**Kick-off: column-mounted robot arm for wire-arc metal deposition**

Builders of large vessels and structural nodes want near-net steel parts without waiting for forgings. We will offer them a column-mounted robot arm that lays weld metal layer by layer. We expect to build five a year. It is a premium capital machine: reliability comes before price, but waste does not sell.

**Work**
- Parts up to 4 m across, 3 m high and 1 t. Rings must be laid without stopping the bead.
- Bead travel of 15 mm/s, even on a ring 0.2 m across.
- Bead within 1 mm of its path.
- From lowest to highest layer in 20 s when repositioning.
- 24 hours at 4 kg/h without changing wire.
- Finished work leaves by overhead crane.

**Interfaces**
- Tool flange ISO 9409-1-125-6-M10, payload 150 kg.
- 500 A arc; 1.2 mm wire in 150 kg drums, 510 mm across.
- 400 V three-phase supply. The control cabinet is a separate project.
- Reinforced slab 250 mm thick.

**Site**
- Fenced plot of 10 x 9 m, 10 m clear height, at most 16 t in all.
- Indoors, with spatter, fume and arc light.

**Safety**
- No single failure may let the arm drop.
- Emergency stops at the machine and beside the work.

**How we build**
We are a robot and machine builder with welding and machining shops; a jobbing foundry serves us. The arm must be our own, so that we can support it for decades, but drive units may be bought. There is no money for dies or moulds. Our long mill takes 6.5 m.

**Design reasoning**

## Reaching a part taller than the arm can straddle

The arm has a 930 mm shoulder offset, a 1,150 mm link and a 1,220 mm forearm with a 115 mm elbow offset. The wrist centre reaches 930 + 1,150 + 1,225 = 3,305 mm. The work's centre lies 2,958 mm from axis 1, which leaves 365 mm between a 4 m part and the carriage's nearest corner.

| Choice | Alternative | Why it loses |
|---|---|---|
| Arm rides on a lift | Arm fixed to the column | The shoulder casting reaches more than 1,150 mm from axis 1, but the near edge of the work is at 958 mm, so it must stay above a finished part. The first layer would then lie beyond the 2,375 mm from shoulder to wrist |
| Work turns | Arm goes round it | The far edge is 4,958 mm from axis 1; a plumb torch reaches 3,944 mm |
| Counterweight | Drive carries everything | About 2.95 t with payload needs 29 kN; the drive is rated at 25 kN |
| Shoulder balancer | Larger motor | The stretched arm needs about 9.4 kNm; the reducer is rated at 7.0 kNm |
| Wrist motors by the elbow | Motors at the wrist | Their 25 kg would take about 0.26 kNm of the elbow's spare 0.4 kNm |

With the link 14° above level and the elbow bent 95°, the plumb torch stands 2,989 mm from axis 1. Swinging axis 1 by 39° takes it from 31 mm off the table's centre to a 2 m radius. Between its limit switches, the lift moves it from 846 to 4,431 mm above the floor. The build surface is at 985 mm, so one posture serves 3.45 m of height.

## A column that stays straight

The column is a welded box, 1,250 mm wide, with 20 mm sides, a 25 mm face and a 12 mm back. Taking all lifted mass at axis 1, the guides see a pitching moment of 2.95 t × 9.81 × 1.03 m + 18 kNm from the stretched arm = 48 kNm. The platform, which hangs to one side, adds a side load.

- Blocks stand 580 mm apart on two rails: 48 / (2 × 0.58) = 41 kN each. The size 55 blocks are chosen for this; their maker must confirm the life.
- The box has I ≈ 8.0 × 10⁹ mm⁴. At 5.2 m it leans Mh²/2EI = 0.4 mm.
- Stretching the arm adds 18 kNm, which lowers the torch by about 0.3 mm through column bending alone.

The base and floor joint are softer than the box, so two side braces and two splayed rear braces spread the feet. Rail and rack beds are welded on, then milled in line. The column is 5.75 m long with its base and fits the mill.

## Lifting without dropping

A module 5 pinion with 36 teeth runs on a rack of five matched lengths. A screw would have to span the travel in one piece. Two 14 mm ropes lead over sheaves of 260 mm pitch diameter to a counterweight inside the column: 0.86 × 1.35 × 0.20 m × 7,850 = 1,823 kg. A 40 kN spring-applied brake grips a separate T rail. After a gearbox or pinion break the motor's resolver cannot see the carriage fall, so a Hall sensor in the saddle counts the rack's teeth, one every 15.7 mm. The cabinet's safety board must compare the two and close the brake when they disagree.

## What each axis must hold

Arm masses are estimates until the castings are weighed: link 240 kg, forearm 180 kg, wrist 75 kg. Payload is taken at the flange face.

| Axis | Need | Rated | Motor × ratio, before losses |
|---|---|---|---|
| Lift | (2,950 − 1,823) × 9.81 = 11 kN | 25 kN | 27 × 100 / 0.09 = 30 kN |
| 1 | 4,500 kg m², stretched | 4.3 kNm, giving 0.95 rad/s² | 23 × 219 = 5.0 kNm |
| 2 | 9.4 − 4.85 = 4.6 kNm with the link level, about 4.7 kNm with the link 20° down and the forearm level | 6.2 kNm | 27 × 267 = 7.2 kNm |
| 3 | 3.6 kNm | 4.0 kNm | 23 × 202 = 4.65 kNm |
| 4 | 150 × 9.81 × 0.215 = 0.32 kNm, plus the hand | 0.8 kNm | 7 × 136 = 0.95 kNm |
| 5 | 0.32 kNm, plus the hand | 0.7 kNm | 7 × 136 = 0.95 kNm |
| 6 | Load up to 0.34 m off centre | 0.5 kNm | 7 × 105 = 0.74 kNm |
| Table | About 5,000 kg m², with 1 t in a 4 m ring | 5 kNm, giving 1 rad/s² | 27 × 444 = 12 kNm |

The balancer's 52 mm piston and 30 mm rod give 1,417 mm² × 17 MPa = 24.1 kN. On a 201 mm lever that is 4.85 kNm with the link level.

## Three drives through one forearm

Two concentric tubes and a 15 mm shaft carry axes 4 to 6 forward. The reducers sit at the joints, so shaft twist is divided by their ratios. The sixth shaft carries 500 / 105 = 4.8 Nm and twists 0.9° over 1.3 m, or 0.009° at the flange. Mitre gears turn the fifth and sixth drives across the wrist; a 15 mm belt takes the sixth past axis 5. An eccentric idler tensions it.

## Turning the work and returning 500 A

A toothed slewing ring carries the 2,600 mm table. Its motor, gearbox and pinion match the lift's, which saves spares. A 500 A brush bears on the bright hub, so the welding current does not have to cross the balls. The 70 mm build plate is screwed from below and leaves with the work; three M20 holes take hoist rings.

## Making five a year

| Pieces | Material | Process and what it asks |
|---|---|---|
| Column, carriage, pedestal, table | Mild steel S235 | Cut plate and sawn tube, welded; precision seats milled afterwards |
| Foot, swing casting, link arm, neck | Ductile iron | Sand casting; draft and 4 mm stock on machined seats |
| Forearm, hand housing | Aluminium A356 | Sand casting, to keep outer mass low |
| Wrist cheeks and covers | Aluminium 6061-T6 | Milled from plate |
| Pinions and spur wheels | 16MnCr5 | Turned, hobbed, case-hardened, ground |
| Balancer pins, cross shafts | 42CrMo4 | Turned and ground |
| Sheaves, axles, tool flange | C45 | Turned |
| Counterweight | Mild steel S235 | Flame-cut from 200 mm slab |
| Hose guide | PA12 | Powder printed; its curved bore needs no mould |
| Resolver board | FR4 | Four-layer board |

Patterns suit hollow castings at this volume; dies do not. Motors, reducers, guides, rack, slewing ring, balancer, brakes and welding set are bought. The arm's castings, shafts and gears are our own, as the brief asks; for how many years the makers will supply the bought units is to be asked.

## Keeping wire and cables with the arm

Drum, source, cooler and feeder ride beside the arm, so the torch hose does not grow with the lift. Power, data, gas and mains climb in a 210 × 70 mm energy chain standing with its bow at the top. A trough, two bars and a tab on the carriage guide it. The arm's 32 mm harness rises through the first reducer's 80 mm bore.

## Building it and getting back in

1. Weld and mill the column, level it, anchor it and weld on the braces; then check the rail seats again, since this heat comes after milling.
2. Lower in the counterweight; fit the removable head, rails and rack.
3. Fit the carriage with its fall brake and speed sensor, then lift drive and ropes.
4. Mount foot and swing casting, then link, balancer and the bench-built forearm.
5. Add torch and welding gear, then the turntable.

Screwed covers reach the rope ends, table motor and brush. At the lower limit switch the platform floor is 663 mm above ground, for drum changes.

## Check against the brief

The model still lacks the changes called for below: the wider build frame, the closer mesh or steady drag for the table, the welding screens and fume extraction, the second brakes and joint speed sensors on axes 2 and 3, and the steady bearing or lower top speed for the sixth shaft.

| Target | Verdict |
|---|---|
| 4 m × 3 m work | **Missed** for a 4 m base: the table is 2.6 m across and its build plate 1.01 m. Reach, the 365 mm side gap and 3.45 m of height suffice, so work may widen upward. For a wider base the table needs a build frame up to 4 m across before release; its stiffness and weight have to be worked out, as little is left under 16 t |
| 1 t work | Drive met: 5 kNm brings 5,000 kg m² to 12°/s in 0.2 s; ring load to be confirmed |
| Unbroken rings, 15 mm/s at 0.2 m diameter | Met: endless table, 12°/s gives 21 mm/s |
| Bead within 1 mm | Not shown: the table's gears are drawn with 0.5 mm of play at 400 mm radius, which is 2.5 mm at 2 m. They need a closer mesh, or the table a steady drag, before release; then to be tested on the whole machine |
| 3 m in 20 s | Met: 15 s at 200 mm/s, plus ramps |
| 24 h of wire | Met: 96 kg from a 150 kg drum |
| Crane removal | Met with the arm swung aside, for work no wider than the build plate; wider work hides the hoist rings and needs lifting points of its own |
| 150 kg payload, ISO flange | Flange met; payload not shown. With its centre 0.2 m past the flange the elbow needs 3.9 of its 4.0 kNm at rest, on estimated masses; the castings must be weighed and the sum repeated, then the payload tested |
| 500 A, wire and drum, 400 V | Ratings of the welding gear met by the chosen units; how long the source can hold 500 A is to be confirmed. The servo motors are 600 V units: whether they reach their speeds on 400 V, or need a transformer, must be worked out with the cabinet |
| 250 mm slab | Depth met: anchors set 170 mm deep; their pull-out strength is to be tested |
| 10 × 9 m plot | Met: about 8.4 × 7.4 m with work and arm sweep |
| 10 m height | Met: 8.9 m with arm and torch straight up |
| 16 t | Not shown: 14 to 15 t by estimate, so 15 to 16 t with 1 t of work aboard, still without build frame and second brakes. All masses must be added up, and the weldments lightened if they pass 16 t; then the machine is to be weighed |
| Spatter, fume and arc light | **Missed** for people nearby; to be tested on the machine itself. To protect people, the fence needs welding screens and the plot fume extraction before release; screen height and air flow have to be worked out, so that the draught leaves the shielding gas on the bead |
| No single failure drops the arm | **Missed**, and to be put right before release: the lift has a fall brake with its own speed sensor, its stopping distance still to be tested, but each arm joint has only its motor's brake, which a broken reducer would bypass. Axes 2 and 3 each need a second spring-applied brake past the reducer, closed by a speed sensor on the joint itself; room for them beside the buffers is to be checked. In case the balancer loses pressure, the one on axis 2 must hold more than 9.4 + 0.3 = 9.7 kNm, with the payload 0.2 m past the flange. That payload leaves the elbow 0.1 kNm, too little for such brakes at the wrist; a break there tips hand and tool, which must be propped before anyone reaches under them. This stays open: wrist brakes need a stronger elbow drive, or the buyer must be asked whether propping will do |
| Emergency stops | Met: one on the column, one beside the work |
| Price | Not costed; bought units, castings and shop hours must be priced |

Other trade-offs remain:

- The elbow has little spare torque, so a 150 kg tool must be short; buyers must be asked where its centre will lie.
- The sixth shaft runs at 3,830 rpm; its pinned-span critical speed is about 4,200 rpm. That is too close: a steady bearing at mid-span or a lower top speed must be worked out, and vibration must be tested.
- Up to 280 mm of chain stands unbacked near the top; its maker must allow this, or the bars must be longer.
- Axis 1 swings only from −100° to +52°, to clear hose post and feeder.
- The arm must be raised before the lift goes right down; the cabinet must enforce this.

design.py (build123d, millimetres) builds the pieces and their assembly, and ends with product, the parts list, where each made piece names the folder of its shop programs. Part 1 of 7:

FILE: design.py
"""Column-mounted wire-arc deposition robot: a six-axis shelf arm on a lift, with a floor turntable."""

import functools
import math
from bisect import bisect
from collections import namedtuple
from contextlib import contextmanager
from itertools import accumulate

from build123d import *


Bolts = namedtuple("Bolts", "circle count d")
Section = namedtuple("Section", "w h wall")
Member = namedtuple("Member", "section start end start_cut end_cut")  # centre line in its frame's plane; the angle of each cut's normal
Gear = namedtuple("Gear", "module teeth width bore")
Motor = namedtuple("Motor", "side length flange spigot bolts shaft shaft_length")
Reducer = namedtuple("Reducer", "outside flange body spigot sunk length back hub case_bolts hub_bolts sleeve offset")
Bearing = namedtuple("Bearing", "bore outside width race")

# Standard parts
PITCH = {3: 0.5, 4: 0.7, 5: 0.8, 6: 1, 8: 1.25, 10: 1.5, 12: 1.75, 14: 2, 16: 2, 20: 2.5}  # ISO 261
CLEARANCE = {3: 3.4, 4: 4.5, 5: 5.5, 6: 6.6, 8: 9, 10: 11, 12: 13.5, 14: 16, 16: 17.5, 20: 22}  # ISO 273
CAP_HEAD = {3: (5.5, 2.5), 4: (7, 3), 5: (8.5, 4), 6: (10, 5), 8: (13, 6), 10: (16, 8), 12: (18, 10), 14: (21, 12), 16: (24, 14), 20: (30, 17)}  # ISO 4762: head, key
KEY = {19: (6, 2.8), 32: (10, 3.3), 38: (10, 3.3), 60: (18, 4.4)}  # DIN 6885: width, depth in the hub
ANCHOR, ANCHOR_FLATS, NUT_H, BOLT_HEAD_H, DOME_NUT = 20, 30, 18, 12.5, (16, 24, 40, 28.5)
ANCHOR_DEPTH, LONG_ANCHOR, SHORT_ANCHOR = 170, 260, 215  # the rods are bonded so deep into the concrete
BEARING_6002, BEARING_6805, BEARING_6910, BEARING_6013 = Bearing(15, 32, 9, 20.4), Bearing(25, 37, 7, 28.8), Bearing(50, 72, 12, 57), Bearing(65, 100, 18, 76)  # all sealed
PLAY, PRESS, BEARING_FIT, LEAD_IN, PILOT_PLAY, PILOT_LEAD = 0.04, 0.03, 0.01, 0.5, 0.1, 1
WASHER, END_WASHER = {8: (8.4, 16, 1.6), 10: (10.5, 20, 2)}, (17, 50, 3)  # ISO 7089, ISO 7093
SMALL_PIN, CHEEK_PIN, SHORT_PIN, LONG_PIN = (6, 16), (10, 40), (12, 40), (12, 60)  # ISO 8734
DRAFT, STOCK, FIXTURE_HOLE = 2, 4, 8
SEAT_DEPTH = 5  # of the seats that are milled into a weldment

SWING_ANGLE, LINK_ANGLE, ELBOW_ANGLE, ROLL_ANGLE, BEND_ANGLE = -28, 14, -95, 0, 56

# Ranges of the first three axes; a buffer waits three degrees beyond each end
SWING_RANGE, LINK_RANGE, ELBOW_RANGE = (-100, 52), (-70, 120), (-155, 120)  # the swing ends short of the hose post and the wire feeder

# Column
COLUMN_W, COLUMN_D, COLUMN_TOP, SIDE_T, FACE_T, BACK_T, FACE_Y = 1250, 900, 5780, 20, 25, 12, 135
SOLE, BASE, BASE_Y = (200, 120, 30), (2020, 1300, 40), 470
BASE_TOP = SOLE[2] + BASE[2]
COLUMN_H, INNER_W = COLUMN_TOP - BASE_TOP, COLUMN_W - 2 * SIDE_T
ANCHORS = [(x, BASE_Y + y) for y in (-600, 600) for x in (-780, -550, -115, 115, 550, 780)] + [(x, BASE_Y + y) for x in (-900, 900) for y in (-300, 200)]
JACK_OFFSET = 65
GUSSET, GUSSET_YS = (230, 330, 20), (30, 340, 880)
DIAPHRAGM_T, DIAPHRAGM_ZS, SHAFT_WAY = 12, (900, 2400, 3900, 5400), (1040, 360)
STRIP, STRIP_SCREW_ZS = (125, 6), range(200, 5700, 780)
TOP_T, HEAD_Z, HEAD, HEAD_Y, CHEEK_X, ROPE_HOLE = 20, 5950, (760, 760, 20), 240, 365, 40
TOP_SCREW_YS = 200, 500, 800  # the head comes off for the counterweight
ROPE, ROPE_X, SHEAVE_R, SHEAVE_W, SHEAVE_SLOT, AXLE_YS, AXLE = 14, 250, 130, 44, (60, 620), (100, 400), (50, 56, 720)
SHEAVE_RIM, GROOVE_R, GROOVE_FLARE = 145, 7.5, 22.5  # DIN 15061
KEEPER, KEEPER_GAP, KEEPER_KNEE, KEEPER_FOOT, TURNBUCKLE = Section(5, 40, 0), 3, 10, 50, 300
PILLOW, PILLOW_X, PILLOW_H, PILLOW_BOLTS, PILLOW_RING = (206, 60, 21), 325, 57.2, 159, (63, 50)  # UCP210
WEIGHT, WEIGHT_Z, WEIGHT_BUFFER, GUIDE = (860, 1350, 200), 2400, (100, 100), Section(60, 20, 0)  # 140 of run-by at the top of the lift
SHOE, SHOE_X, SHOE_PLAY, SHOE_SCREWS = (120, 110, 20), 440, 2, [(-40, -30), (-40, 30)]
WEIGHT_Y, ROPE_Y, AXLE_Z = AXLE_YS[1] + SHEAVE_R, AXLE_YS[0] - SHEAVE_R, HEAD_Z + HEAD[2] + PILLOW_H
RAIL, RAIL_X, RAIL_Z, RAIL_PITCH, RAIL_SINK = (53, 44, 4920), 480, 400, 120, (23, 20)  # size 55 guide
RAIL_HOLES = [(0, y) for y in range(RAIL_PITCH // 2, RAIL[2], RAIL_PITCH)]
BLOCK, BLOCK_GAP, BLOCK_HOLES, BLOCK_ZS = (100, 166, 70), 13, 75, (2420, 3000)
PINION, DRIVE_X, DRIVE_Z = Gear(5, 36, 50, 60), 40, 2540
RACK_TEETH, RACK_BACK, RACK_LENGTHS, RACK_SCREWS, RACK_SINK, RACK_HOLE_X = 320, 45, 5, 40, (20, 13), 26
RACK_PITCH = math.pi * PINION.module
RACK_L, RACK_X, RACK_Z = RACK_TEETH * RACK_PITCH, DRIVE_X + PINION.module * PINION.teeth / 2, DRIVE_Z - 143 * RACK_PITCH
RACK_HOLES = [(RACK_HOLE_X, RACK_L * (k + 0.5) / RACK_SCREWS) for k in range(RACK_SCREWS)]
RACK_PINS = [(RACK_HOLE_X, RACK_L * (k + share) / RACK_LENGTHS) for k in range(RACK_LENGTHS) for share in (1 / 8, 7 / 8)]
RAIL_BED, RACK_BED, BED_SHOULDER, BED_GAP = Section(80, 30, 0), Section(70, 30, 0), 20, 4  # rails and rack lie against the shoulder at their right
RAIL_BED_L, RAIL_BEDS, RACK_BED_L, WAYS_Y = 14 * RAIL_PITCH, 3, RACK_L / RACK_LENGTHS, FACE_Y - RAIL_BED.h + SEAT_DEPTH
TEE, TEE_BLADE, TEE_X, TEE_L, TEE_HOLES = (120, 10), (10, 60), -175, 5660, [(-35, 5630), (35, 5630)]  # DIN 1024 TB 60
CLIP, CLIP_X, CLIP_ZS = (46, 56, 22), 72, (150, *range(640, 5700, 625))
STOP, STOP_X, STOP_ZS, STOP_HOLES, BUFFER, BUFFER_OUT = (110, 120, 120), 370, (380, 5405), (70, 70), (70, 50), 85
LIMIT, LIMIT_X, LIMIT_ZS, LIMIT_HOLES = (40, 80, 80), 260, (550, 5235), [(0, -25), (0, 25)]  # they see the saddle 100 before the buffers
LEAD_OFFSET, LEAD_HOLE = 40, 20
DOORWAY, DOOR, DOOR_SCREWS, COLUMN_DOORS, PEDESTAL_DOOR = (400, 440, 40), (450, 480, 4), [(x, y) for x in (-212, 212) for y in (-200, 0, 200)], [(-330, 2150), (330, 2150)], (90, 300)
BASE_EARTH, SADDLE_EARTH, PLINTH_EARTH, EARTH_LUG = (740, 760), (465, 2710), (560, 640), (8.4, 16, 2, 26)
CHAIN_PLATE, CHAIN_PLATE_Y, CHAIN_PLATE_Z = (230, 4950, 8), 720, 700
CHAIN, CHAIN_X, CHAIN_R, CHAIN_Z, CHAIN_PITCH, CHAIN_LINKS, CHAIN_HOLES = (210, 70, 14), 745, 280, 2760, 100, 20, [(-60, -40), (60, -40)]
CHAIN_Y, CHAIN_BRACKET = CHAIN_PLATE_Y - CHAIN[1] / 2 - CHAIN_R, 12
CHAIN_GUIDE, CHAIN_GUIDE_L, CHAIN_GUIDE_Z, CHAIN_GAP = Section(40, 8, 0), 3400, 1900, 8  # the chain's moving end and its tab pass the guides by the gap
TROUGH = 2 * CHAIN_X - COLUMN_W, CHAIN[1] + CHAIN[2] + 2 * CHAIN_GAP, 1450  # inside; it ends under the bow's lowest place
TROUGH_T, TROUGH_R, TROUGH_Z, SLOT_LANES = 4, 4, 2250, 0.7  # the leads are tied into a bundle where they leave by the trough's slot
JUNCTION, JUNCTION_AT, JUNCTION_HOLES = (240, 300, 190), (540, 420), (200, 330)
DUCT = Member(Section(200, 80, 3), (-1230, -2300), (-1230, 500), 90, 90)
STATION, STATION_WALL, STATION_HOLES, STATION_Z, MUSHROOM = (68, 68, 53), 4, (40, 54), 1200, (40, 39)  # emergency stops
STATION_POST_AT = -3940, -1330  # beside the table, with a gangway round work of 4600 across

# Braces
BRACE, BRACE_Y, BRACE_FOOT, BRACE_RIB = Section(100, 100, 5), 830, (320, 320, 20), (100, 350, 12)
SIDE_SPAN, REAR_SPAN, REAR_X, REAR_SPLAY, WEDGE = 1085, 2200, 520, 60, (40, 110, 130)
SIDE_KNEE, REAR_KNEE, BRACE_TOP, STUB_L, TIE_Z, UPPER_TIE_ZS, DIAGONAL_ZS = 2630, 2450, 5150, 220, 1770, (3100, 3280), (1630, 500)


def brace_frame(span, knee):
    """Post, raker, top stub, tie, upper tie and diagonal of one frame; x runs out from the column."""
    half, top = BRACE.w / 2, (STUB_L / 2, BRACE_TOP)
    lean = math.atan2(span - top[0], BRACE_TOP - knee)
    slant = math.degrees(lean)
    meet = span - (UPPER_TIE_ZS[1] - knee) * math.tan(lean) - half / math.cos(lean)
    return (Member(BRACE, (span, BRACE_FOOT[2]), (span, knee), 90, 90 + slant / 2), Member(BRACE, (span, knee), top, 90 + slant / 2, 90),
            Member(BRACE, (0, BRACE_TOP + half), (STUB_L, BRACE_TOP + half), 0, 0), Member(BRACE, (0, TIE_Z), (span - half, TIE_Z), 0, 0),
            Member(BRACE, (0, UPPER_TIE_ZS[0]), (meet, UPPER_TIE_ZS[1]), 0, slant), Member(BRACE, (0, DIAGONAL_ZS[0]), (span - half, DIAGONAL_ZS[1]), 0, 0))


def level(section, start, end, height=0):
    return Member(section, (start, height), (end, height), 0, 0)


def upright(section, bottom, top):
    return Member(section, (0, bottom), (0, top), 90, 90)


SIDE_POST, SIDE_RAKER, BRACE_STUB, SIDE_TIE, SIDE_UPPER_TIE, SIDE_DIAGONAL = brace_frame(SIDE_SPAN, SIDE_KNEE)
REAR_POST, REAR_RAKER, _, REAR_TIE, REAR_UPPER_TIE, REAR_DIAGONAL = brace_frame(REAR_SPAN, REAR_KNEE)

# Carriage
CAR_BOTTOM, CAR_TOP, CAR_HALF, CAR_FRONT, SADDLE_W, SADDLE_T, SILL_HALF = 2185, 3205, 430, -1340, 1070, 30, 490
BEAM, STRUT = Section(120, 120, 6), Section(90, 90, 5)
SADDLE_Y = WAYS_Y + SEAT_DEPTH - BLOCK[2]
CAR_BACK, BEAM_X, UNDER, OVER = SADDLE_Y - SADDLE_T, CAR_HALF - BEAM.w / 2, CAR_TOP - BEAM.w, CAR_BOTTOM + BEAM.w
SADDLE_WINDOWS, SADDLE_BORE = [((0, 2930), (560, 220)), ((-265, 2500), (70, 320))], 230
SILL = level(BEAM, -SILL_HALF, SILL_HALF, CAR_BOTTOM + BEAM.w / 2)
BACK_POST, FRONT_POST = upright(BEAM, OVER, UNDER), upright(BEAM, CAR_BOTTOM, UNDER)
CROSS_BEAM = level(BEAM, -CAR_HALF, CAR_HALF, CAR_TOP - BEAM.w / 2)
JOIST, JOIST_YS = level(BEAM, BEAM.w - CAR_HALF, CAR_HALF - BEAM.w, CAR_TOP - BEAM.w / 2), (-920, -560)
SIDE_BEAM = level(BEAM, CAR_FRONT + BEAM.w, CAR_BACK - BEAM.w)
SHELF_STRUT = Member(STRUT, (-1135, UNDER), (CAR_BACK - BEAM.w, 2365), 90, 0)
FRONT_STRUT = Member(STRUT, (-300, UNDER), (CAR_HALF - BEAM.w, 2335), 90, 0)
SHELF, SHELF_NOTCH, ARM_Y, ROPE_BLOCK = (850, 850, 30), (380, 25), -920, (80, 80, 40)
SHELF_SEAT, STRIKER = 3, (80, 80, 45)
DRIVE_PLATE, DRIVE_PLATE_HOLES, DRIVE_PLATE_PINS = (400, 440, 20), (350, 390), [(-175, 0), (175, 0)]
SETTER, SETTER_ZS, SETTER_GAP, SETTING_SCREW = (25, 30, 25), (-160, 117), 10, (12, 45)
GEARBOX_FLANGE, GEARBOX, GEARBOX_NOSE, GEARBOX_BOLTS, GEARBOX_SHOULDER = (300, 22), (270, 240), (200, 55), Bolts(350, 4, 16), 63
FALL_BRAKE, FALL_BRAKE_Z, FALL_BRAKE_HOLES = (90, 200, 75), 2700, [(-28, 85), (28, 85), (-28, -85), (-28, 0)]
SPEED_SENSOR, SPEED_SENSOR_Z = (12, 44), 2790  # it counts the rack's teeth, 1 from their ends

# Platform and jibs
FRAME, LACING, PALING = Section(70, 70, 4), Section(50, 50, 3), Section(30, 30, 2)
DECK_END, DECK_BACK, DECK_MID, RAIL_TOP, RIDGE_TOP, FLOOR_T = 1760, -270, 1095, 2890, 3190, 3
DECK_TOP, RAIL_UNDER, DECK_START, DECK_STOP = CAR_BOTTOM + FRAME.w, RAIL_TOP - FRAME.w, CAR_HALF + FRAME.w, DECK_END - FRAME.w
DECK_Z, DECK_Y, TRUSS_YS = CAR_BOTTOM + FRAME.w / 2, (CAR_FRONT + DECK_BACK) / 2, (CAR_FRONT + FRAME.w / 2, DECK_BACK - FRAME.w / 2)
INNER_POST, OUTER_POST, MIDDLE_POST = upright(FRAME, CAR_BOTTOM, RIDGE_TOP), upright(FRAME, CAR_BOTTOM, RAIL_TOP), upright(FRAME, DECK_TOP, RAIL_UNDER)
LONG_RAIL, CROSS_RAIL = level(FRAME, DECK_START, DECK_STOP), level(FRAME, CAR_FRONT + FRAME.w, DECK_BACK - FRAME.w)
RIDGE_SLOPE = math.atan2(RIDGE_TOP - RAIL_TOP, DECK_STOP - DECK_START)
RIDGE_WEDGE_L = FRAME.w / math.tan(RIDGE_SLOPE)
RIDGE_FOOT = DECK_STOP - FRAME.w / math.sin(RIDGE_SLOPE)
RIDGE = Member(FRAME, (DECK_START, RIDGE_TOP - FRAME.w / 2 / math.cos(RIDGE_SLOPE)),
               (RIDGE_FOOT + FRAME.w / 2 * math.sin(RIDGE_SLOPE), RAIL_TOP + FRAME.w / 2 * math.cos(RIDGE_SLOPE)), 0, -math.degrees(RIDGE_SLOPE))
LACE = Member(LACING, (75, DECK_TOP), (555, RAIL_UNDER), 90, 90)
PALE, PALE_COUNT, PALE_PITCH = upright(PALING, DECK_TOP, RAIL_UNDER), 6, 140
SLAT, SLAT_PITCH = level(FRAME, FRAME.w / 2, DECK_STOP - DECK_MID), 250
CHAIN_TAB = TROUGH[0] - 2 * (CHAIN_GUIDE.w + CHAIN_GAP), 970, 12
CHAIN_ARM = level(FRAME, DECK_BACK, CHAIN_Y - CHAIN_R - CHAIN[1] / 2 - CHAIN[2] - CHAIN_TAB[2], RAIL_TOP - FRAME.w / 2)
JIB_X, JIB_Y, JIB_Z, JIB_TURN, LUG, LUG_HOLE = BEAM_X, -270, 5130, -31, (50, 70, 12), 45
SWIVEL_HUB, SWIVEL_PIN, SWIVEL_COLLAR, SWIVEL_WASHER, END_FLOAT = (100, 100, 120), 40, (90, 12), (94, 8), 0.3
SWIVEL_SWING, STOP_PIN, STOP_PIN_R, SWIVEL_SCREWS = 20, (8, 20), 35, [(0, -11), (0, 11)]
JIB_POST, JIB_ARM = Member(FRAME, (0, CAR_TOP), (0, JIB_Z), 90, 45), Member(FRAME, (0, JIB_Z), (830, JIB_Z), 45, 0)
SWIVEL_POST, SWIVEL_ARM = upright(FRAME, CAR_TOP, JIB_Z - 95), level(FRAME, SWIVEL_HUB[0] / 2, 710, JIB_Z - 35)
HANGER, HANGER_DROP, HANGER_IN, HANGER_SCREWS, HANGER_SLOT = (165, 90), 235, 45, Bolts(64, 4, 5), (90, 22, 6)
TRAY_X, TRAY_Z, TRAY, FEEDER_Y, FEEDER_SOCKET = 700, 3295, (260, 620, 8), -690, (50, 30, 55)
TRAY_ARM, TRAY_BEAM = level(FRAME, JIB_X + FRAME.w / 2, TRAY_X + FRAME.w / 2, TRAY_Z), level(FRAME, FEEDER_Y + SWIVEL_HUB[1] / 2, JIB_Y - FRAME.w / 2, TRAY_Z)
FEEDER, FEEDER_HOLES = (260, 620, 440), (200, 500)
COOLER, SOURCE, INTERFACE, SOURCE_AT, COOLER_HOLES = (290, 700, 250), (290, 640, 480), (290, 520, 190), (680, -720), (220, 560)
PANELS = {FEEDER: (100, 410), COOLER: (30, 190), SOURCE: (170, 260), INTERFACE: (30, 160)}  # lower and upper edge
PANEL_EDGE, PANEL_T, PANEL_SCREW, PANEL_SOCKET, SOCKET_PITCH = 30, 12, (12, 3, 14), (30, 18), 60
LOUVRE, LOUVRE_PITCH, FILTER, FILTER_AT = (10, 4), 24, (60, 90), (-75, 130)
DRUM, HOOD, DRUM_AT, DRUM_BAND, BAND_R, BAND_Z = (510, 420), (110, 290), (1370, -950), Section(6, 80, 0), 265, 2440
BAND_LEG = upright(Section(60, 10, 0), DECK_TOP + FLOOR_T, BAND_Z - DRUM_BAND.h / 2)

# Arm. In each link x runs along it, y lies in the arm's plane and z points to the arm's right.
SHOULDER, LINK_L, ELBOW_OFFSET, FOREARM_L, HAND_L = (930, 455), 1150, 115, 1220, 215
LARGE_MOTOR = Motor(192, 300, 16, 180, Bolts(215, 4, 12), 38, 80)
MEDIUM_MOTOR = Motor(155, 270, 14, 130, Bolts(165, 4, 10), 32, 58)
WRIST_MOTOR = Motor(100, 205, 12, 50, Bolts(110, 4, 8), 19, 70)
A1_REDUCER = Reducer(490, 30, 400, 420, 8, 152, 62, 340, Bolts(456, 18, 16), Bolts(250, 12, 16), 50, 125)
A2_REDUCER = Reducer(428, 30, 356, 340, 8, 150, 20, 300, Bolts(394, 18, 16), Bolts(240, 12, 16), 60, 0)
A3_REDUCER = Reducer(305, 25, 250, 250, 6, 115, 12, 200, Bolts(280, 16, 12), Bolts(160, 16, 12), 44, 0)
A4_REDUCER = Reducer(200, 20, 160, 160, 60, 30, -48, 148, Bolts(181, 12, 8), Bolts(130, 12, 8), 52, 0)
A5_REDUCER = Reducer(172, 12, 136, 120, 8, 60, 4, 116, Bolts(156, 12, 6), Bolts(92, 12, 8), 34, 0)
A6_REDUCER = Reducer(172, 12, 136, 136, 16, 38, -4, 116, Bolts(156, 12, 6), Bolts(100, 12, 8), 26, 0)
A1_RATIO, A2_RATIO, A3_RATIO, A4_RATIO, A5_RATIO, A6_RATIO, GEARBOX_RATIO = 219, 267, 89, 59, 59, 105, 100
CABLE_BORE, CORD, CORD_GROOVE, OIL_PLUG = 80, 3, (2.4, 4), (12, 12)
MOTOR_PLATE, MOTOR_PLATE_BOLTS, LIP_SEAL = (294, 15), Bolts(272, 16, 10), (55, 7)
REGISTER_H, A4_REGISTER, A6_REGISTER = 5, (84, (65, 0)), (80, (-50, 0))  # a hub's spigot and the place of its pin
AXIS_BUFFER, AXIS_BUFFER_WEB, BUFFER_BOSS = (60, 44), 22, (90, 64)
A1_STOP_R, A1_STOPS, A2_STOP_R, A2_STOPS, A3_STOP_R, A3_STOP = 365, (-114, 66), 250, (-120, 170), 187, 17.5
STOP_POST, STOP_POST_TOE, STOP_POST_HOLES, DOG, DOG_Y, DOG_TIP = (70, 220, 60), (150, 60), [(70, 0), (120, 0)], (80, 56), 280, 395
CRESCENT_W, CRESCENT_FACE, CRESCENT_ROOT, A2_CRESCENT, A3_CRESCENT = 34, 114, 200, 41, 30  # the ribs that meet the buffers
GAUGE_POST, GAUGE_SPIGOT, GAUGE_R, GAUGE_ANGLE, GAUGE_NOTCH, ZERO_MARK = (30, 218), (20, 20), 300, 120, (8, 0.5), (3, 1)

FOOT, FOOT_PAD, FOOT_RELIEF, FOOT_BOSS, FOOT_WELL, FOOT_VAULT = (830, 830, 32), 170, 6, (232, 205), 205, (208, 74)
FOOT_TUNNEL, FOOT_WALL, FOOT_SEAT, FOOT_HOLLOW, FOOT_GATE = (120, 70), 16, (150, 160, 105), (104, 114, 60), (180, 415)
FOOT_BOLTS = [(sx * x, sy * y) for sx in (-1, 1) for sy in (-1, 1) for x, y in ((370, 300), (300, 370))]
FOOT_PINS = [(-205, -360), (205, 360)]
FORK, FORK_X, FORK_L, FORK_SCREWS = Section(200, 120, 16), 348, 500, [(-15, -50), (-15, 50)]
SOCKET, SOCKET_Y, SOCKET_HOLES = (110, 90, 60), 330, [(0, -58), (0, 58)]

SWING_WALL, RING_R, RING_Y, RING_SEAT, RING_TOP, RING_BORE, RING_CONE = 14, 258, 228, 262, 322, 205, (150, 450)
SWING_ROWS = [(-225, 372, 495, -132, 74, 3, 0), (-130, 345, 545, -170, 84, 3, 0), (0, 325, 610, -192, 90, 3.5, 0), (150, 310, 665, -198, 92, 4, 0), (300, 315, 694, -198, 92, 4, 0),
              (530, 335, 700, -198, 92, 4, 0), (700, 305, 702, -192, 92, 4, 0), (800, 272, 690, -182, 92, 4, 0), (900, 256, 658, -168, 90, 4, 0), (1130, 255, 655, -160, 90, 4, 0)]
SWING_ENDS = dict(start=(66, "dome"), end=(200, "barrel"))
SWING_CORE_START = (-180, 378, 490, -122, 68, 3, 0)
TAIL_ROWS = [(-372, 520, 700, -125, 62, 4, 0), (-240, 505, 706, -135, 64, 4, 0), (-120, 450, 712, -145, 66, 4, 0), (0, 440, 712, -150, 68, 4, 0), (200, 470, 698, -152, 68, 4, 0), (420, 520, 660, -125, 50, 4, 0)]
TAIL_ENDS = dict(start=(90, "barrel"))
TAIL_RECESS, TAIL_RECESS_ANGLE, TAIL_RECESS_Z = (38, 7, 66), 35, -128
TAIL_WINDOW, HARNESS_HOLE, CARTRIDGE, CARTRIDGE_BOSS, CARTRIDGE_Z, A2_GAUGE = 32, (225, 430, 64), (12, 12, 30, 42), (70, 40), -16, -35
PROBE, SHORT_PROBE, LONG_PROBE, A3_GAUGE = 10, 55, 126, 250  # the arm is mastered at A1 -60, A2 0 and A3 -90
SHOULDER_R, SHOULDER_FACE, SHOULDER_BACK, SHOULDER_BORE, TEARDROP = 220, 100, -40, 165, (152, (-250, 48), 22)
MOTOR_BAY, NOTCH = (200, -6, 214), (38, 306, 16)
PIVOT, PIVOT_R, PIN_FACE, PIN, EYE = (-280, 610), 58, 316, (40, 55), (76, 44)
PIN_FLANGE, PIN_COLLAR, PIN_BOLTS, EYE_BUSH = (84, 10), (46, 19), Bolts(62, 6, 8), (PIN[0] + 2 * PLAY, 44, EYE[1])
SWING_PADS, SWING_PAD_D = [(x, y) for x in (260, 380) for y in (470, 580)], 42
SWING_FIXTURE, RING_FIXTURE = [*SWING_PADS[:2], (640, 525)], [(s * 130, -115, 432) for s in (-1, 1)]  # holes for the mill's screws
BUFFER_LUG, STOP_LUG, EYE_LUG = ((775, 262), (54, 70), -70, 60), ((285, 275), (80, 36), -30, 30), ((-20, 706), (90, 40), -110, 30)
EYE_SEAT, RING_FLAT = 720, 253  # the casting lies on these two flats in the mill
RDC_AT, RDC, RDC_WALL, RDC_FLOOR, RDC_HOLES, RDC_LID_T, LID_HOLES = (440, 510), (170, 120, 40), 10, 6, (130, 40), 3, (160, 110)
BOARD, BOARD_HOLES, SPACER, RDC_PORT, RDC_PORT_XS = (110, 80, 1.6), (100, 70), (6, 5), 12, (-45, -15, 15, 45)
BOARD_SOCKET_XS, BOARD_SOCKET_YS, BOARD_SOCKET_H = (-42, -24, 0, 24), (-32, -22), 7  # JST XH
CRANK, CRANK_ANGLE, CRANK_R = 203, 85, 48
BARREL, BARREL_L, BELLOWS, PISTON, ROD, ROD_L, ACCUMULATOR, ACCUMULATOR_AT = 84, 780, (70, 160), 52, 30, 780, 130, (450, 150)

LINK_WALL, LINK_MID, LINK_INSIDE = 13, 220, 150
LINK_ROWS = [(0, -196, 196, 156, 300, 4, 220), (200, -190, 180, 154, 304, 4, 220), (400, -162, 146, 152, 300, 4, 220), (650, -128, 120, 152, 288, 4, 220),
             (880, -104, 112, 153, 276, 4, 220), (1020, -112, 122, 155, 270, 4, 220), (1150, -128, 132, 157, 266, 4, 220)]
LINK_HUBS = [(0, 204, 312, 182, 35), (LINK_L, 148, 275, 129, 30)]  # place, radius, outer face, cup radius, wall under the screws
HUB_ROOM, LINK_PLUGS = 100, [(0, -30), (0, 30)]  # the plugs close the holes for the mill's screws
LINK_PASSAGE, CLAMP_XS, CLAMP_PAD = (112, 36), (480, 820), (36, 308)
HOSE_CLAMP, HARNESS = (30, 60, 48), 32

FOREARM_WALL, FOREARM_REAR, FOREARM_FRONT, FOREARM_FLAT = 14, -170, 850, 106
FOREARM_ROWS = [(-178, -72, 70, -72, 72, 5, 0), (-60, -105, 80, -86, 86, 4.5, 0), (100, -122, 96, -100, 100, 4, 0), (300, -120, 114, -106, 106, 3.2, 0),
                (510, -120, 120, -108, 108, 2.8, 0), (620, -116, 116, -109, 109, 2.3, 0), (780, -104, 104, -104, 104, 2, 0), (858, -102, 102, -102, 102, 2, 0)]
ELBOW_R, ELBOW_FACE, ELBOW_CHAMBER, ELBOW_SEAT, ELBOW_BOSS, ELBOW_RECESS = 156, 110, (121, 32), 10, (128, -72), 172
WAIST, REAR_WALL, BULKHEAD, TUNNEL_D, BULKHEAD_HOLE, NOSE_L, NOSE_SCALLOP = (210, 500, 112), 22, 28, 48, 30, 45, (18, 8, 26)
WAIST_SLOT, WAIST_LAND, BEARING_WEB, FOREARM_PLUG = (24, 126, 11), 12, (574, 596), (551, 0, FOREARM_FLAT)
FOREARM_FIXTURE = [(x, z) for x in (300, 440) for z in (-66, 66)]  # holes for the mill's screws
HARNESS_PORT, MOTOR_PORT, PORT_D, PINION_ROOM = (250, -36, 107), (-124, 22, -82), 40, 7
GUARD_BELL, BELL_XS, GUARD_TUBE = (42, 36), (-166, -150, -53), (30, 26, -64, 508)  # they keep the leads off the sixth shaft and its coupling
ELBOW_PLUG_ANGLES, ELBOW_PLUG_R, ELBOW_PLUG_Z = (180, 270), 154.5, 55  # fill and drain
PORT_GROMMET, BOX_GROMMET, LEAD_GROMMET, HARNESS_GROMMET = (34, PORT_D, 12), (10, RDC_PORT, RDC_WALL), (14, LEAD_HOLE, SIDE_T), (58, HARNESS_HOLE[2], SWING_WALL)
ELBOW_PINION, ELBOW_WHEEL, ELBOW_GEAR_Z = Gear(2.5, 22, 32, 32), Gear(2.5, 50, 30, 32), 36
WRIST_PINION, A5_WHEEL, A4_WHEEL, A5_GEAR_X, A4_GEAR_X = Gear(2, 20, 18, 19), Gear(2, 46, 18, 25), Gear(2, 46, 18, 40), 532, 552
ELBOW_CENTRES = ELBOW_PINION.module * (ELBOW_PINION.teeth + ELBOW_WHEEL.teeth) / 2
WRIST_CENTRES = WRIST_PINION.module * (WRIST_PINION.teeth + A5_WHEEL.teeth) / 2
A4_HUB, A4_TUBE, A5_TUBE, A6_SHAFT = (72, 24), (40, 30, 562, 820), (25, 16, 521, 1192), (15, -98, 1206)
COUPLING, COUPLING_X, NEEDLE_SEAT, TUBE_SEAL = (32, 66), -132, 21, (25, 37, 7)
NEEDLE = A6_SHAFT[0] + PLAY, NEEDLE_SEAT + 2 * BEARING_FIT, 16  # a drawn cup takes its size from its seat
LARGE_BEVEL, SMALL_BEVEL, LARGE_BEVEL_HUB, SMALL_BEVEL_HUB = Gear(2, 32, 10, 25), Gear(1.5, 24, 6, 15), (40, 45), (22, 27)
GUIDE_AT, GUIDE_SEAT, GUIDE_FOOT, GUIDE_HOLES, GUIDE_D, TORCH_HOSE = (285, 0), -103, (100, 50, 10), [(-40, 0), (40, 0)], (62, 40), 34
GUIDE_PATH = [(0, 75, 42), (0, 0, 42), (10, -90, 42), (58, -182, 40), (155, -216, 37), (300, -200, 37)]
GUIDE_SLOT, GUIDE_SLOT_AT = (70, 10, 4), (30, -140, -62)

NECK_BASE, NECK_FLANGE, NECK_R, NECK_HALF, NECK_CAVITY, NECK_CORE, NECK_SEAT = -340, (76, 14), 87, 55, 55, (76, 28, -120), -55
NECK_ROWS = [(-335, -54, 54, -54, 54, 2.1, 0), (-250, -54, 54, -53, 53, 2.4, 0), (-130, -54, 54, -52, 52, 3, 0), (-30, -54, 54, -50, 50, 3.5, 0)]
CAP_SHOULDER, CAP_SPIGOT, NECK_SPOT, NECK_PLUG = (124, 86), 39, (114, 3), (-270, 0, 53.5)
HAND_R, HAND_HALF, HAND_BACK, HAND_FACE, HAND_WEDGE, HAND_CAVITY, LAY_SEAT = 98, 88, 91, 160, (30, 140), (56, 95, 140), 27
BELT, BELT_PITCH, BELT_CORD, PULLEY_TEETH, PULLEY, PULLEY_Z = (405, 15, 1.7), 5, 0.57, 34, (58, 22), 112
LAY_X, PULLEY_D = 115, PULLEY_TEETH * BELT_PITCH / math.pi - 2 * BELT_CORD
IDLER, IDLER_AXLE, IDLER_THROW, BELT_DIP = (30, 18), (18, 30), 3, 16.5  # the belt is taut in the middle of the eccentric's throw
IDLER_REACH = (PULLEY_D + IDLER[0]) / 2 + BELT[2]
IDLER_AT = LAY_X / 2, IDLER_REACH - BELT_DIP
CROSS_SEAL, CROSS_SEAL_SHOULDER = (15, 26, 7), 23  # they keep the mitre gears' oil from the belt
TUBE_SPACER, SHORT_SPACER = (25.1, 28.5, -NECK_SEAT - LARGE_BEVEL_HUB[1]), (15.1, 20, CAP_SPIGOT - SMALL_BEVEL_HUB[1])  # they lead the mitre gears' thrust into the bearings
LONG_SPACER, END_CAP = (*SHORT_SPACER[:2], HAND_HALF - LAY_SEAT - 2 * BEARING_6002.width), (BEARING_6805.outside, 7)
BASE_RING, CAP_RING = 95, 132  # bores of the O-rings in the neck's faces
CHEEK_RS, CHEEK_EDGE, CASE_T, CASE_FLOOR, CASE_ROOM, CHEEK_CUP, COVER_T, COVER_ROOM = (82, 76), 12, 39, 14, (187, 80, 20), 70, 20, (110, 12)
CHEEK_SCREWS, CHEEK_PINS, CHEEK_SINK, CHEEK_PAD = [(x, y) for x in (104, 130) for y in (-54, 54)], [(117, -32), (117, 32)], (21, 15), (136, 60)
HAND_PLUG_AT, HAND_PLUG_DEPTH = 22, 38  # fill and drain of the mitre gears
COVER_SCREWS = [(-66, 0), (78, -58), (78, 58), (LAY_X + 67, 0)]
FLANGE_D, FLANGE_BOLTS, FLANGE_PILOT, FLANGE_PIN = 160, Bolts(125, 6, 10), (A6_REGISTER[0], 6), 10  # ISO 9409-1-125-6-M10
CHANGER, CHANGER_WEB, MODULE, MODULE_RIBS, TOOL_PLATE, TOOL_BOLTS = (190, 78), 15, (40, 110, 5), range(-36, 37, 18), (225, 14), Bolts(160, 6, 8)
SENSOR, SENSOR_FLANGE, SENSOR_BOLTS, SENSOR_HOLES = (76, 92), (104, 8), Bolts(90, 4, 6), [(-12, -11), (-12, 11)]
SENSOR_PINS, TORCH_PINS = [(12, -11), (12, 11)], [(-10, -73), (6, -73)]  # they keep the tool point when torch or bracket is changed
BRACKET, BRACKET_W, BRACKET_FOOT = [(0, -26), (12, -26), (12, 0, 6.5), (72, 0, 10), (132, 100, 5), (106, 116, 5), (58, 26, 10), (0, 26)], 40, 12
TORCH_AT, TORCH_ANGLE, TORCH_BODY, TORCH_NECK, TORCH_NOZZLE = (138, 155), -23, (48, 130), (18, 30, 90), (28, 120)
HOLDER_BLOCK, HOLDER_RIBS, HOSE_TIE, TIED_SPOTS = (72, 30, 4), range(-24, 25, 12), (TORCH_HOSE, TORCH_HOSE + 6, 20), (6, 8, 18, 20)

# Turntable
TABLE_AT, PAD, PAD_OUT, PAD_ALONG, PAD_STUDS, PAD_ANCHORS = (-1790, -3275), (400, 260, 25), 770, 435, [(-90, 40), (90, 40)], [(-130, -80), (130, -80)]
PLINTH, ANNEX, PEDESTAL, PEDESTAL_T, PEDESTAL_TOP, DECK = (1600, 30), 220, 900, 12, 710, (1120, 25)
PLINTH_TOP, DECK_TOP_Z = PAD[2] + PLINTH[1], PEDESTAL_TOP + DECK[1]
DECK_FACE = DECK_TOP_Z - SEAT_DEPTH
CORNER_POST = upright(Section(120, 120, 10), PLINTH_TOP, PEDESTAL_TOP)
RIB, RIB_AT, PORTHOLE, CABLE_PORT, HATCH = (230, 45, 20), 320, (88, 480), (70, 490, 280), (660, 980)
PEDESTAL_GROMMET = 64, CABLE_PORT[0], PEDESTAL_T
SLEW, SLEW_BORE, SLEW_RACE, SLEW_H, SLEW_STEP, SLEW_INNER, SLEW_OUTER = Gear(5, 160, 63, 670), 550, 670, 100, 24, Bolts(600, 12, 16), Bolts(730, 12, 16)
TABLE_CENTRES = SLEW.module * (SLEW.teeth + PINION.teeth) / 2
GUARD, GUARD_R, GUARD_LEGS = (930, 90, 4), 40, (930, 200)
PINION_LID, PINION_LID_GAP, PINION_LID_SCREWS = (465, 3), 4, [(-390, 610), (390, 610)]
HUB, TABLE, HOOP, HOOP_R, SPOKES = (900, 200, 20), (2600, 25), Section(20, 40, 0), 1230, 12
HUB_Z = DECK_FACE + SLEW_H
WEB_Z, TABLE_Z = HUB_Z + HUB[2] + HOOP.h / 2, HUB_Z + HUB[2] + HOOP.h
SPOKE, CHORD_R = level(HOOP, 150, HOOP_R - HOOP.w / 2 - PLAY), 820
CHORD_HALF = CHORD_R * math.tan(math.pi / SPOKES) - HOOP.w / 2 / math.cos(math.pi / SPOKES)
CHORD = Member(HOOP, (CHORD_R, -CHORD_HALF), (CHORD_R, CHORD_HALF), 90 - 180 / SPOKES, 90 + 180 / SPOKES)
TABLE_SLOT, TABLE_SLOT_R, ACCESS_D, FLAG, FLAG_ANGLE = (300, 22), 1030, 40, (65, 55, 8), -89
BUILD_PLATE = 1010, 70
BUILD_BOLTS = Bolts(960, 4, 12)  # from below, so that the plate comes off with the work on it
SHELL, SHELL_T = [(500, 0), (502, 130), (495, 300), (385, 490), (372, 720)], 8
BRUSH, BRUSH_HOLDER, BRUSH_R, BRUSH_ANGLE, BRUSH_HOLES = (50, 120, 10), (32, 64), 430, 45, [(0, -48), (0, 48)]  # it draws out downward, behind the pedestal's cover
HOME_AT, HOME_SENSOR, HOME_GAP = (0, -230), (12, 75), 2


# Places and patterns

FLIP = Rot(180, 0, 0)
SIDES = (-1, 1)


def front(x=0, y=0, z=0):
    """A face that looks toward -y."""
    return Location(Plane((x, y, z), x_dir=(1, 0, 0), z_dir=(0, -1, 0)))


def side(x=0, y=0, z=0):
    """A face that looks toward +x."""
    return Location(Plane((x, y, z), x_dir=(0, 1, 0), z_dir=(1, 0, 0)))


def up(z):
    return Pos(0, 0, z)


def turn(angle):
    return Rot(0, 0, angle)


def polar(radius, angle):
    return radius * math.cos(math.radians(angle)), radius * math.sin(math.radians(angle))


def ring(bolts):
    return [polar(bolts.circle / 2, 360 * (k + 0.5) / bolts.count) for k in range(bolts.count)]


def corners(w, h):
    return [(sx * w / 2, sy * h / 2) for sx in SIDES for sy in SIDES]


def shifted(spots, x, y):
    return [(u + x, v + y) for u, v in spots]


def on(face, spots):
    return [face * Pos(*spot) for spot in spots]


def heading(member):
    return math.degrees(math.atan2(member.end[1] - member.start[1], member.end[0] - member.start[0]))


def lay(member):
    return Pos(*member.start) * turn(heading(member))


# Features. Each is noted with its piece, for the list of threads and for the shop.

Drilled = namedtuple("Drilled", "face d depth thread thread_depth reamed")
Milled = namedtuple("Milled", "name floor spots shape depth lead")
Sawn = namedtuple("Sawn", "section length mitres")
Turned = namedtuple("Turned", "outside inside")
_noted, _gathered, _features = [], [], {}


def piece(make):
    @functools.cache
    @functools.wraps(make)
    def build(*sizes):
        _noted.append([])
        part = make(*sizes)
        _features[id(part)] = _noted.pop()
        return part
    return build


def features(part, kind):
    return [f for f in _features[id(part)] if isinstance(f, kind)]


def outline(points):
    """A face through corners (x, y) or (x, y, radius)."""
    face = Face(Wire.make_polygon([p[:2] for p in points]))
    for x, y, radius in (p for p in points if len(p) > 2):
        face = face.fillet_2d(radius, [face.vertices().sort_by_distance((x, y, 0))[0]])
    return face if face.normal_at().Z > 0 else -face


def disc(d, bore=0):
    return Face(Wire.make_circle(d / 2), [Wire.make_circle(bore / 2)] if bore else [])


def panel(w, h, r=0):
    return outline([(sx * w / 2, sy * h / 2, r)[:3 if r else 2] for sx, sy in ((-1, -1), (1, -1), (1, 1), (-1, 1))])


def lobe(r0, r1, length):
    """Two circles, the second at x = length, joined by their tangents."""
    a = math.degrees(math.acos((r0 - r1) / length))
    p, q = (Vector(*polar(r0, s * a)) for s in (1, -1))
    t, u = (Vector(*polar(r1, s * a)) + (length, 0) for s in (1, -1))
    return Face(Wire([Edge.make_three_point_arc(p, (-r0, 0), q), Edge.make_line(q, u), Edge.make_three_point_arc(u, (length + r1, 0), t), Edge.make_line(t, p)]))


def prism(face, z0, z1):
    return Solid.extrude(up(z0) * face, (0, 0, z1 - z0))


def revolved(points):
    """A solid of revolution about z, from corners (r, z) or (r, z, radius)."""
    return Solid.revolve(Plane.XZ * outline(points), 360, Axis.Z)


def cut(*solids):
    if _gathered:
        _gathered[-1] += solids
    else:
        add(list(solids), mode=Mode.SUBTRACT)


@contextmanager
def machined():
    """The cuts within are taken from the piece together."""
    _gathered.append([])
    yield
    cut(*_gathered.pop())


def drill(face, spots, d, depth, thread=0, thread_depth=0, reamed=False):
    """Holes into a face, to their full diameter's depth, with the drill's point."""
    mouth = [(thread / 2, 0), (thread / 2, -thread_depth), (d / 2, -thread_depth)] if thread else [(d / 2, 0)]
    tool = revolved([(0, 0), *mouth, (d / 2, -depth), (0, -depth - 0.3 * d)])
    cut(*(at * tool for at in on(face, spots)))
    _noted[-1] += [Drilled(at, d, depth, thread, thread_depth, reamed) for at in on(face, spots)]


def tap(face, spots, d, depth):
    drill(face, spots, round(d - PITCH[d], 1), depth + 2 * PITCH[d], d, depth)


def tap_through(face, spots, d, wall):
    tap(face, spots, d, wall + 2 * PITCH[d])


def clear(face, spots, d, wall):
    drill(face, spots, CLEARANCE[d], wall + 1)


def pin_holes(face, spots, pin, tight=0):
    """Reamed for one half of a dowel pin."""
    drill(face, spots, pin[0] - tight, pin[1] / 2 + 1, reamed=True)


def plug_hole(face, depth):
    d, length = OIL_PLUG
    drill(face, [(0, 0)], round(d - PITCH[d], 1), depth, d, length + 6)


def pocket(name, floor, shape, depth, spots=((0, 0),), lead=0):
    """A milled seat: all that stands on the shape, up to depth above the floor, is taken away."""
    cut(*(at * prism(shape, 0, depth) for at in on(floor, spots)))
    _noted[-1].append(Milled(name, floor, spots, shape, depth, lead))


def pilot(name, face, d, depth, cored=0, play=PILOT_PLAY):
    """A milled bore for a spigot of diameter d, with a lead-in at its mouth."""
    r = (d + play) / 2
    pocket(name, face * up(-depth), disc(2 * r, cored), depth, lead=PILOT_LEAD)
    cut(face * revolved([(r - PILOT_LEAD, 1), (r - PILOT_LEAD, -2 * PILOT_LEAD), (r + PILOT_LEAD + 1, 1)]))


def chamfered(steps, way):
    """The line (r, z) along steps (d, z0, z1), with a lead-in on each free edge. way: 1 outside, -1 in a bore."""
    line = []
    for k, (d, z0, z1) in enumerate(steps):
        r, free = d / 2, [not 0 <= j < len(steps) or way * (d - steps[j][0]) > 4 * LEAD_IN for j in (k - 1, k + 1)]
        line += [(r - way * LEAD_IN, z0), (r, z0 + LEAD_IN)] if free[0] else [(r, z0)]
        line += [(r, z1 - LEAD_IN), (r - way * LEAD_IN, z1)] if free[1] else [(r, z1)]
    return line


def turned(outside, inside=()):
    outer, inner = chamfered(outside, 1), chamfered(inside, -1)
    revolve(Plane.XZ * outline(outer + (inner[::-1] or [(0, outer[-1][1]), (0, outer[0][1])])), Axis.Z)
    _noted[-1].append(Turned(outer, inner))


def sawn(member):
    """A length of tube or bar along x, mitred at both ends."""
    (w, h, wall), length = member.section, math.dist(member.start, member.end)
    mitres = [(angle - heading(member) + 90) % 180 - 90 for angle in (member.start_cut, member.end_cut)]
    with BuildSketch(Plane.YZ.offset(-w)) as stock:
        add(panel(w, h, 2 * wall))
        if wall:
            add(panel(w - 2 * wall, h - 2 * wall, wall), mode=Mode.SUBTRACT)
    extrude(stock.sketch, length + 2 * w, dir=(1, 0, 0))
    split(bisect_by=Plane((0, 0, 0), z_dir=polar(1, mitres[0])), keep=Keep.TOP)
    split(bisect_by=Plane((length, 0, 0), z_dir=polar(1, mitres[1])), keep=Keep.BOTTOM)
    _noted[-1].append(Sawn(member.section, length, mitres))


def tube(member):
    with BuildPart() as p:
        sawn(member)
    return p.part


def plate(face, t):
    with BuildPart() as p:
        extrude(face, t)
    return p.part


def flank(module, teeth, backlash, dedendum=1.25):
    """Radius and half the tooth's angle, from root to tip, of a 20 degree involute."""
    pitch, pressure = module * teeth / 2, math.radians(20)
    base, root, tip = pitch * math.cos(pressure), pitch - dedendum * module, pitch + module
    involute = lambda a: math.tan(a) - a
    half = lambda r: math.degrees((math.pi * module / 2 - backlash) / (2 * pitch) + involute(pressure) - involute(math.acos(min(base / r, 1))))
    return [(r, half(r)) for r in (root, (root + tip) / 2, tip)]


def tooth_gaps(gear):
    """The ring that the hob takes out of a blank; a tooth points along x."""
    line, step, edges = flank(gear.module, gear.teeth, 0.05 * gear.module, 1.05), 360 / gear.teeth, []
    root = gear.module * (gear.teeth / 2 - 1.25)
    foot = line[0][1] + math.degrees(0.18 * gear.module / root)
    for k in range(gear.teeth):
        rise, fall, following = ([polar(r, n * step + s * a) for r, a in line] for n, s in ((k, -1), (k, 1), (k + 1, -1)))
        edges += [Edge.make_three_point_arc(*rise), Edge.make_line(rise[2], fall[2]), Edge.make_three_point_arc(*fall[::-1]),
                  *Wire.make_polygon([fall[0], polar(root, k * step + foot), polar(root, (k + 1) * step - foot), following[0]], close=False).edges()]
    return Face(Wire.make_circle(line[-1][0] + 1), [Wire(edges)])


def tip_d(gear):
    return gear.module * (gear.teeth + 2)


def keyway(d, z0, z1, under=0):
    w, depth = KEY[d]
    return prism(Pos((d / 2 + depth - under) / 2, 0) * panel(d / 2 + depth - under, w), z0, z1)


def drum(r, z0, z1, mid, edge):
    """A cast boss about z, drafted both ways from the parting at mid."""
    lean = math.tan(math.radians(DRAFT))
    return revolved([(0, z0), (r - lean * (mid - z0), z0, min(edge, (mid - z0) / 2)), (r, mid - 1), (r, mid + 1), (r - lean * (z1 - mid), z1, min(edge, (z1 - mid) / 2)), (0, z1)])


def lug(at, size, z0, z1):
    """A cast block, drafted both ways from the parting at z = 0."""
    lean = 2 * math.tan(math.radians(DRAFT))
    return Solid.make_loft([Pos(*at, z) * panel(size[0] - lean * abs(z), size[1] - lean * abs(z), 8).outer_wire() for z in (z0, -1, 1, z1)], ruled=True)


def rim_lug(angle, tip, size, z0, z1):
    """A lug that stands out from a boss about z, as far as the radius tip."""
    return turn(angle) * lug((tip - size[0] / 2, 0), size, z0, z1)


# Sculpted bodies, lofted through rows (x, y0, y1, z0, z1, fullness, parting)

def arch(x, y0, y1, mid, high, n, lean=0):
    """Points over one half of a section. Fullness n: 2 is an ellipse, 5 nearly square."""
    turns = [(math.cos(k * math.pi / 400), math.sin(k * math.pi / 400) ** (2 / n) if 0 < k < 400 else 0) for k in range(401)]
    return [Vector(x, (y0 + y1) / 2 + ((y1 - y0) / 2 - lean * rise) * math.copysign(abs(c) ** (2 / n), c), mid + high * rise) for c, rise in turns]


def section(x, y0, y1, z0, z1, n, mid, slope):
    """The outline across x. Both halves lean in from the parting by slope, the draft."""
    edges = []
    for high in (z1 - mid, z0 - mid):
        lean = min(slope * abs(high), 0.3 * (y1 - y0))
        fine = arch(x, y0, y1, mid, high, n, lean)
        run = [0, *accumulate((b - a).length for a, b in zip(fine, fine[1:]))]
        spots = [(bisect(run, s := run[-1] * k / 12) - 1, s) for k in range(1, 12)]
        points = [fine[0], *(fine[i] + (fine[i + 1] - fine[i]) * ((s - run[i]) / (run[i + 1] - run[i])) for i, s in spots), fine[-1]]
        ways = [Vector(0, -lean, s * high).normalized() * (run[-1] / 12) for s in (1, -1)]
        edges.append(Edge.make_spline(points, ways, parameters=list(range(13)), scale=False))
    return Wire(edges)

def rounded(row, depth, how):
    """Rows that close an end over depth, as a "dome" or as a "barrel" about z, which narrows at its tip for draft."""
    x, y0, y1, z0, z1, n, mid = row
    y, out = (y0 + y1) / 2, []
    for f in (0.12, 0.2, 0.3, 0.4, 0.5, 0.6, 0.7, 0.8, 0.87, 0.93, 0.97, 0.99, 1):
        fz = f if how == "dome" else 1 - (1 - f) ** 4 * 1.3
        out.append((x + depth * (1 - math.sqrt(1 - f * f)), y + (y0 - y) * f, y + (y1 - y) * f, mid + (z0 - mid) * fz, mid + (z1 - mid) * fz, n, mid))
    return out


def even(rows, count):
    """Rows at even steps, on curves that pass through the given ones and never overshoot them."""
    steps = [math.hypot(b[0] - a[0], max(abs(v - u) for u, v in zip(a[1:5], b[1:5]))) for a, b in zip(rows, rows[1:])]
    rates = [[(v - u) / h for u, v in zip(a, b)] for a, b, h in zip(rows, rows[1:], steps)]
    slopes = [rates[0], *([2 * p * q / (p + q) if p * q > 0 else 0 for p, q in zip(a, b)] for a, b in zip(rates, rates[1:])), rates[-1]]
    out = []
    for i in range(count):
        s, k = i * sum(steps) / (count - 1), 0
        while k < len(steps) - 1 and s > steps[k]:
            s, k = s - steps[k], k + 1
        t, h = s / steps[k], steps[k]
        out.append([(1 + 2 * t) * (1 - t) ** 2 * a + t * (1 - t) ** 2 * h * p + t * t * (3 - 2 * t) * b + t * t * (t - 1) * h * q for a, b, p, q in zip(rows[k], rows[k + 1], slopes[k], slopes[k + 1])])
    return out


def neighbours(rows):
    return zip(rows[:1] + rows, rows[1:] + rows[-1:])


def body(rows, start=None, end=None):
    """A smooth solid along x. start and end, (depth, how), close it inside the first and the last row."""
    first = rounded(rows[0], *start) if start else rows[:1]
    last = rounded(rows[-1], -end[0], end[1])[::-1] if end else rows[-1:]
    rows = even(first + rows[1:-1] + last, 40 if start or end else 14)
    steep = [min(math.hypot(1, max(abs(b[1] - a[1]), abs(b[2] - a[2])) / (b[0] - a[0])), 4) for a, b in neighbours(rows)]
    return Solid.make_loft([section(*row, math.tan(math.radians(DRAFT)) * s) for row, s in zip(rows, steep)])


def hollow(rows, wall, sides=24):
    """The sand core inside a body, with flat facets that keep the wall everywhere."""
    step, wires = 2 * math.pi / sides, []
    normals = [(math.cos(k * step), math.sin(k * step)) for k in range(sides)]
    for x, y0, y1, z0, z1, n, mid in rows:
        skin = [spot for high in (z1 - mid, z0 - mid) for spot in arch(x, y0 + wall, y1 - wall, mid, high - math.copysign(wall, high), n, abs(high) * math.tan(math.radians(DRAFT)))[::4]]
        flats = [(c, s, max(c * spot.Y + s * spot.Z for spot in skin)) for c, s in normals]
        wires.append(Wire.make_polygon([(x, (p * t - q * s) / math.sin(step), (q * c - p * d) / math.sin(step)) for (c, s, p), (d, t, q) in zip(flats, flats[1:] + flats)]))
    facets = [Face(Wire.make_polygon([a @ 0, a @ 1, b @ 1, b @ 0])) for near, far in zip(wires, wires[1:]) for a, b in zip(near.edges(), far.edges())]
    return Solid(Shell([Face(wires[0]), *facets, Face(wires[-1])]))


def slab(x0, x1, draft=0, reach=300):
    """All that lies between two places along x; its faces lean in from z = 0 by the draft."""
    lean = reach * math.tan(math.radians(draft))
    ridges = [[(x, 0)] if draft else [] for x in (x0, x1)]
    return front() * prism(outline([(x0 + lean, -reach), (x1 - lean, -reach), *ridges[1], (x1 - lean, reach), (x0 + lean, reach), *ridges[0]]), -reach, reach)


# Standard parts

@piece
def make_cap_screw(d, length):
    head, key = CAP_HEAD[d]
    with BuildPart() as p:
        add(revolved([(0, -length), (d / 2, -length), (d / 2, 0), (head / 2, 0), (head / 2, d), (0, d)]))
        with BuildSketch(Plane.XY.offset(d)):
            RegularPolygon(key / 2, 6, major_radius=False)
        extrude(amount=-0.55 * d, mode=Mode.SUBTRACT)
    return p.part


def hexagon():
    return outline([polar(ANCHOR_FLATS / math.sqrt(3), 60 * k) for k in range(6)])


@piece
def make_hex_bolt(length):
    with BuildPart() as p:
        extrude(hexagon(), BOLT_HEAD_H)
        extrude(disc(ANCHOR), -length)
    return p.part


@piece
def make_stud(length):
    return plate(disc(ANCHOR), -length)


@piece
def make_anchor(length):
    return plate(disc(ANCHOR), length - ANCHOR_DEPTH)  # only what stands above the floor


@piece
def make_nut():
    with BuildPart() as p:
        extrude(hexagon(), NUT_H)
        Hole(ANCHOR / 2)
    return p.part


@piece
def make_dome_nut():
    flats_h, thread, height, dome = DOME_NUT
    with BuildPart() as p:
        extrude(hexagon(), flats_h)
        add(revolved([(0, 0), (dome / 2, 0), (dome / 2, height, dome / 2 - 0.5), (0, height)]))
        cut(prism(disc(ANCHOR), 0, thread))
    return p.part


@piece
def make_dowel(d, length):
    return plate(disc(d), length)


@piece
def make_eye_bolt():  # DIN 580 M20
    with BuildPart() as p:
        add(revolved([(0, -30), (10, -30), (10, 0), (20, 0), (18, 12), (0, 12)]))
        with Locations(front(z=38)):
            Torus(28, 8)
    return p.part


@piece
def make_turnbuckle():
    with BuildPart() as p:
        extrude(disc(ANCHOR), -30)
        extrude(disc(ANCHOR), TURNBUCKLE)
        add([prism(hexagon(), z0, z1) for z0, z1 in ((0, NUT_H), (60, TURNBUCKLE - 60))])
        add(up(TURNBUCKLE) * make_eye_bolt())
    return p.part


@piece
def make_outer_ring(bearing):
    return plate(disc(bearing.outside, bearing.race + 2 * PLAY), bearing.width)


@piece
def make_inner_ring(bearing):
    return plate(disc(bearing.race, bearing.bore), bearing.width)


@piece
def make_sleeve(bore, outside, length):
    return plate(disc(outside, bore), length)


@piece
def make_earth_lug():
    bore, outside, t, reach = EARTH_LUG
    with BuildPart() as p:
        extrude(lobe(outside / 2, outside / 4, reach), t)
        Hole(bore / 2)
    return p.part


# Column

@piece
def make_sole_pad():
    with BuildPart() as p:
        extrude(panel(*SOLE[:2], 5), SOLE[2])
        clear(up(SOLE[2]), [(-JACK_OFFSET / 2, 0)], ANCHOR, SOLE[2])
    return p.part


@piece
def make_column_base():
    with BuildPart() as p:
        extrude(Pos(0, BASE_Y) * panel(*BASE[:2], 20), BASE[2])
        clear(up(BASE[2]), ANCHORS, ANCHOR, BASE[2])
        tap_through(up(BASE[2]), shifted(ANCHORS, JACK_OFFSET, 0), ANCHOR, BASE[2])
        tap(up(BASE[2]), [BASE_EARTH], 8, 18)
        tap(up(BASE[2]), [(s * ROPE_X, WEIGHT_Y) for s in SIDES], 12, 26)
    return p.part


def wall_face(w):
    return Pos(0, BASE_TOP + COLUMN_H / 2) * panel(w, COLUMN_H)


@piece
def make_face_plate():
    face = up(FACE_T)
    with BuildPart() as p:
        extrude(wall_face(INNER_W), FACE_T)
        with machined():
            tap_through(face, [(TEE_X + s * CLIP_X, z) for s in SIDES for z in CLIP_ZS] + shifted(TEE_HOLES, TEE_X, BASE_TOP), 12, FACE_T)
            tap_through(face, [h for s in SIDES for z in STOP_ZS for h in shifted(corners(*STOP_HOLES), s * STOP_X, z)], 12, FACE_T)
            tap(face, [h for z in LIMIT_ZS for h in shifted(LIMIT_HOLES, LIMIT_X, z)], 6, 12)
            drill(face, [(LIMIT_X + LEAD_OFFSET, z) for z in LIMIT_ZS], LEAD_HOLE, FACE_T + 1)
    return p.part


def bed_corner(bar):
    """Where a bed's seat meets its shoulder."""
    return Pos(0, BED_SHOULDER - bar.w / 2, bar.h / 2 - SEAT_DEPTH)


def bed(bar, length):
    sawn(level(bar, 0, round(length - BED_GAP)))
    pocket("seat and shoulder", bed_corner(bar), panel(length + bar.w, bar.w, 8), SEAT_DEPTH, [(length / 2, bar.w / 2)])


@piece
def make_rail_bed():
    with BuildPart() as p:
        bed(RAIL_BED, RAIL_BED_L)
        tap_through(bed_corner(RAIL_BED), [(y, RAIL[0] / 2) for _, y in RAIL_HOLES if y < RAIL_BED_L], 14, RAIL_BED.h - SEAT_DEPTH)
    return p.part


@piece
def make_rack_bed():
    screws, pins = ([(y, RACK_BACK - x) for x, y in spots if y < RACK_BED_L] for spots in (RACK_HOLES, RACK_PINS))
    with BuildPart() as p:
        bed(RACK_BED, RACK_BED_L)
        tap_through(bed_corner(RACK_BED), screws, 12, RACK_BED.h - SEAT_DEPTH)
        drill(bed_corner(RACK_BED), pins, LONG_PIN[0] - PRESS, RACK_BED.h, reamed=True)
    return p.part
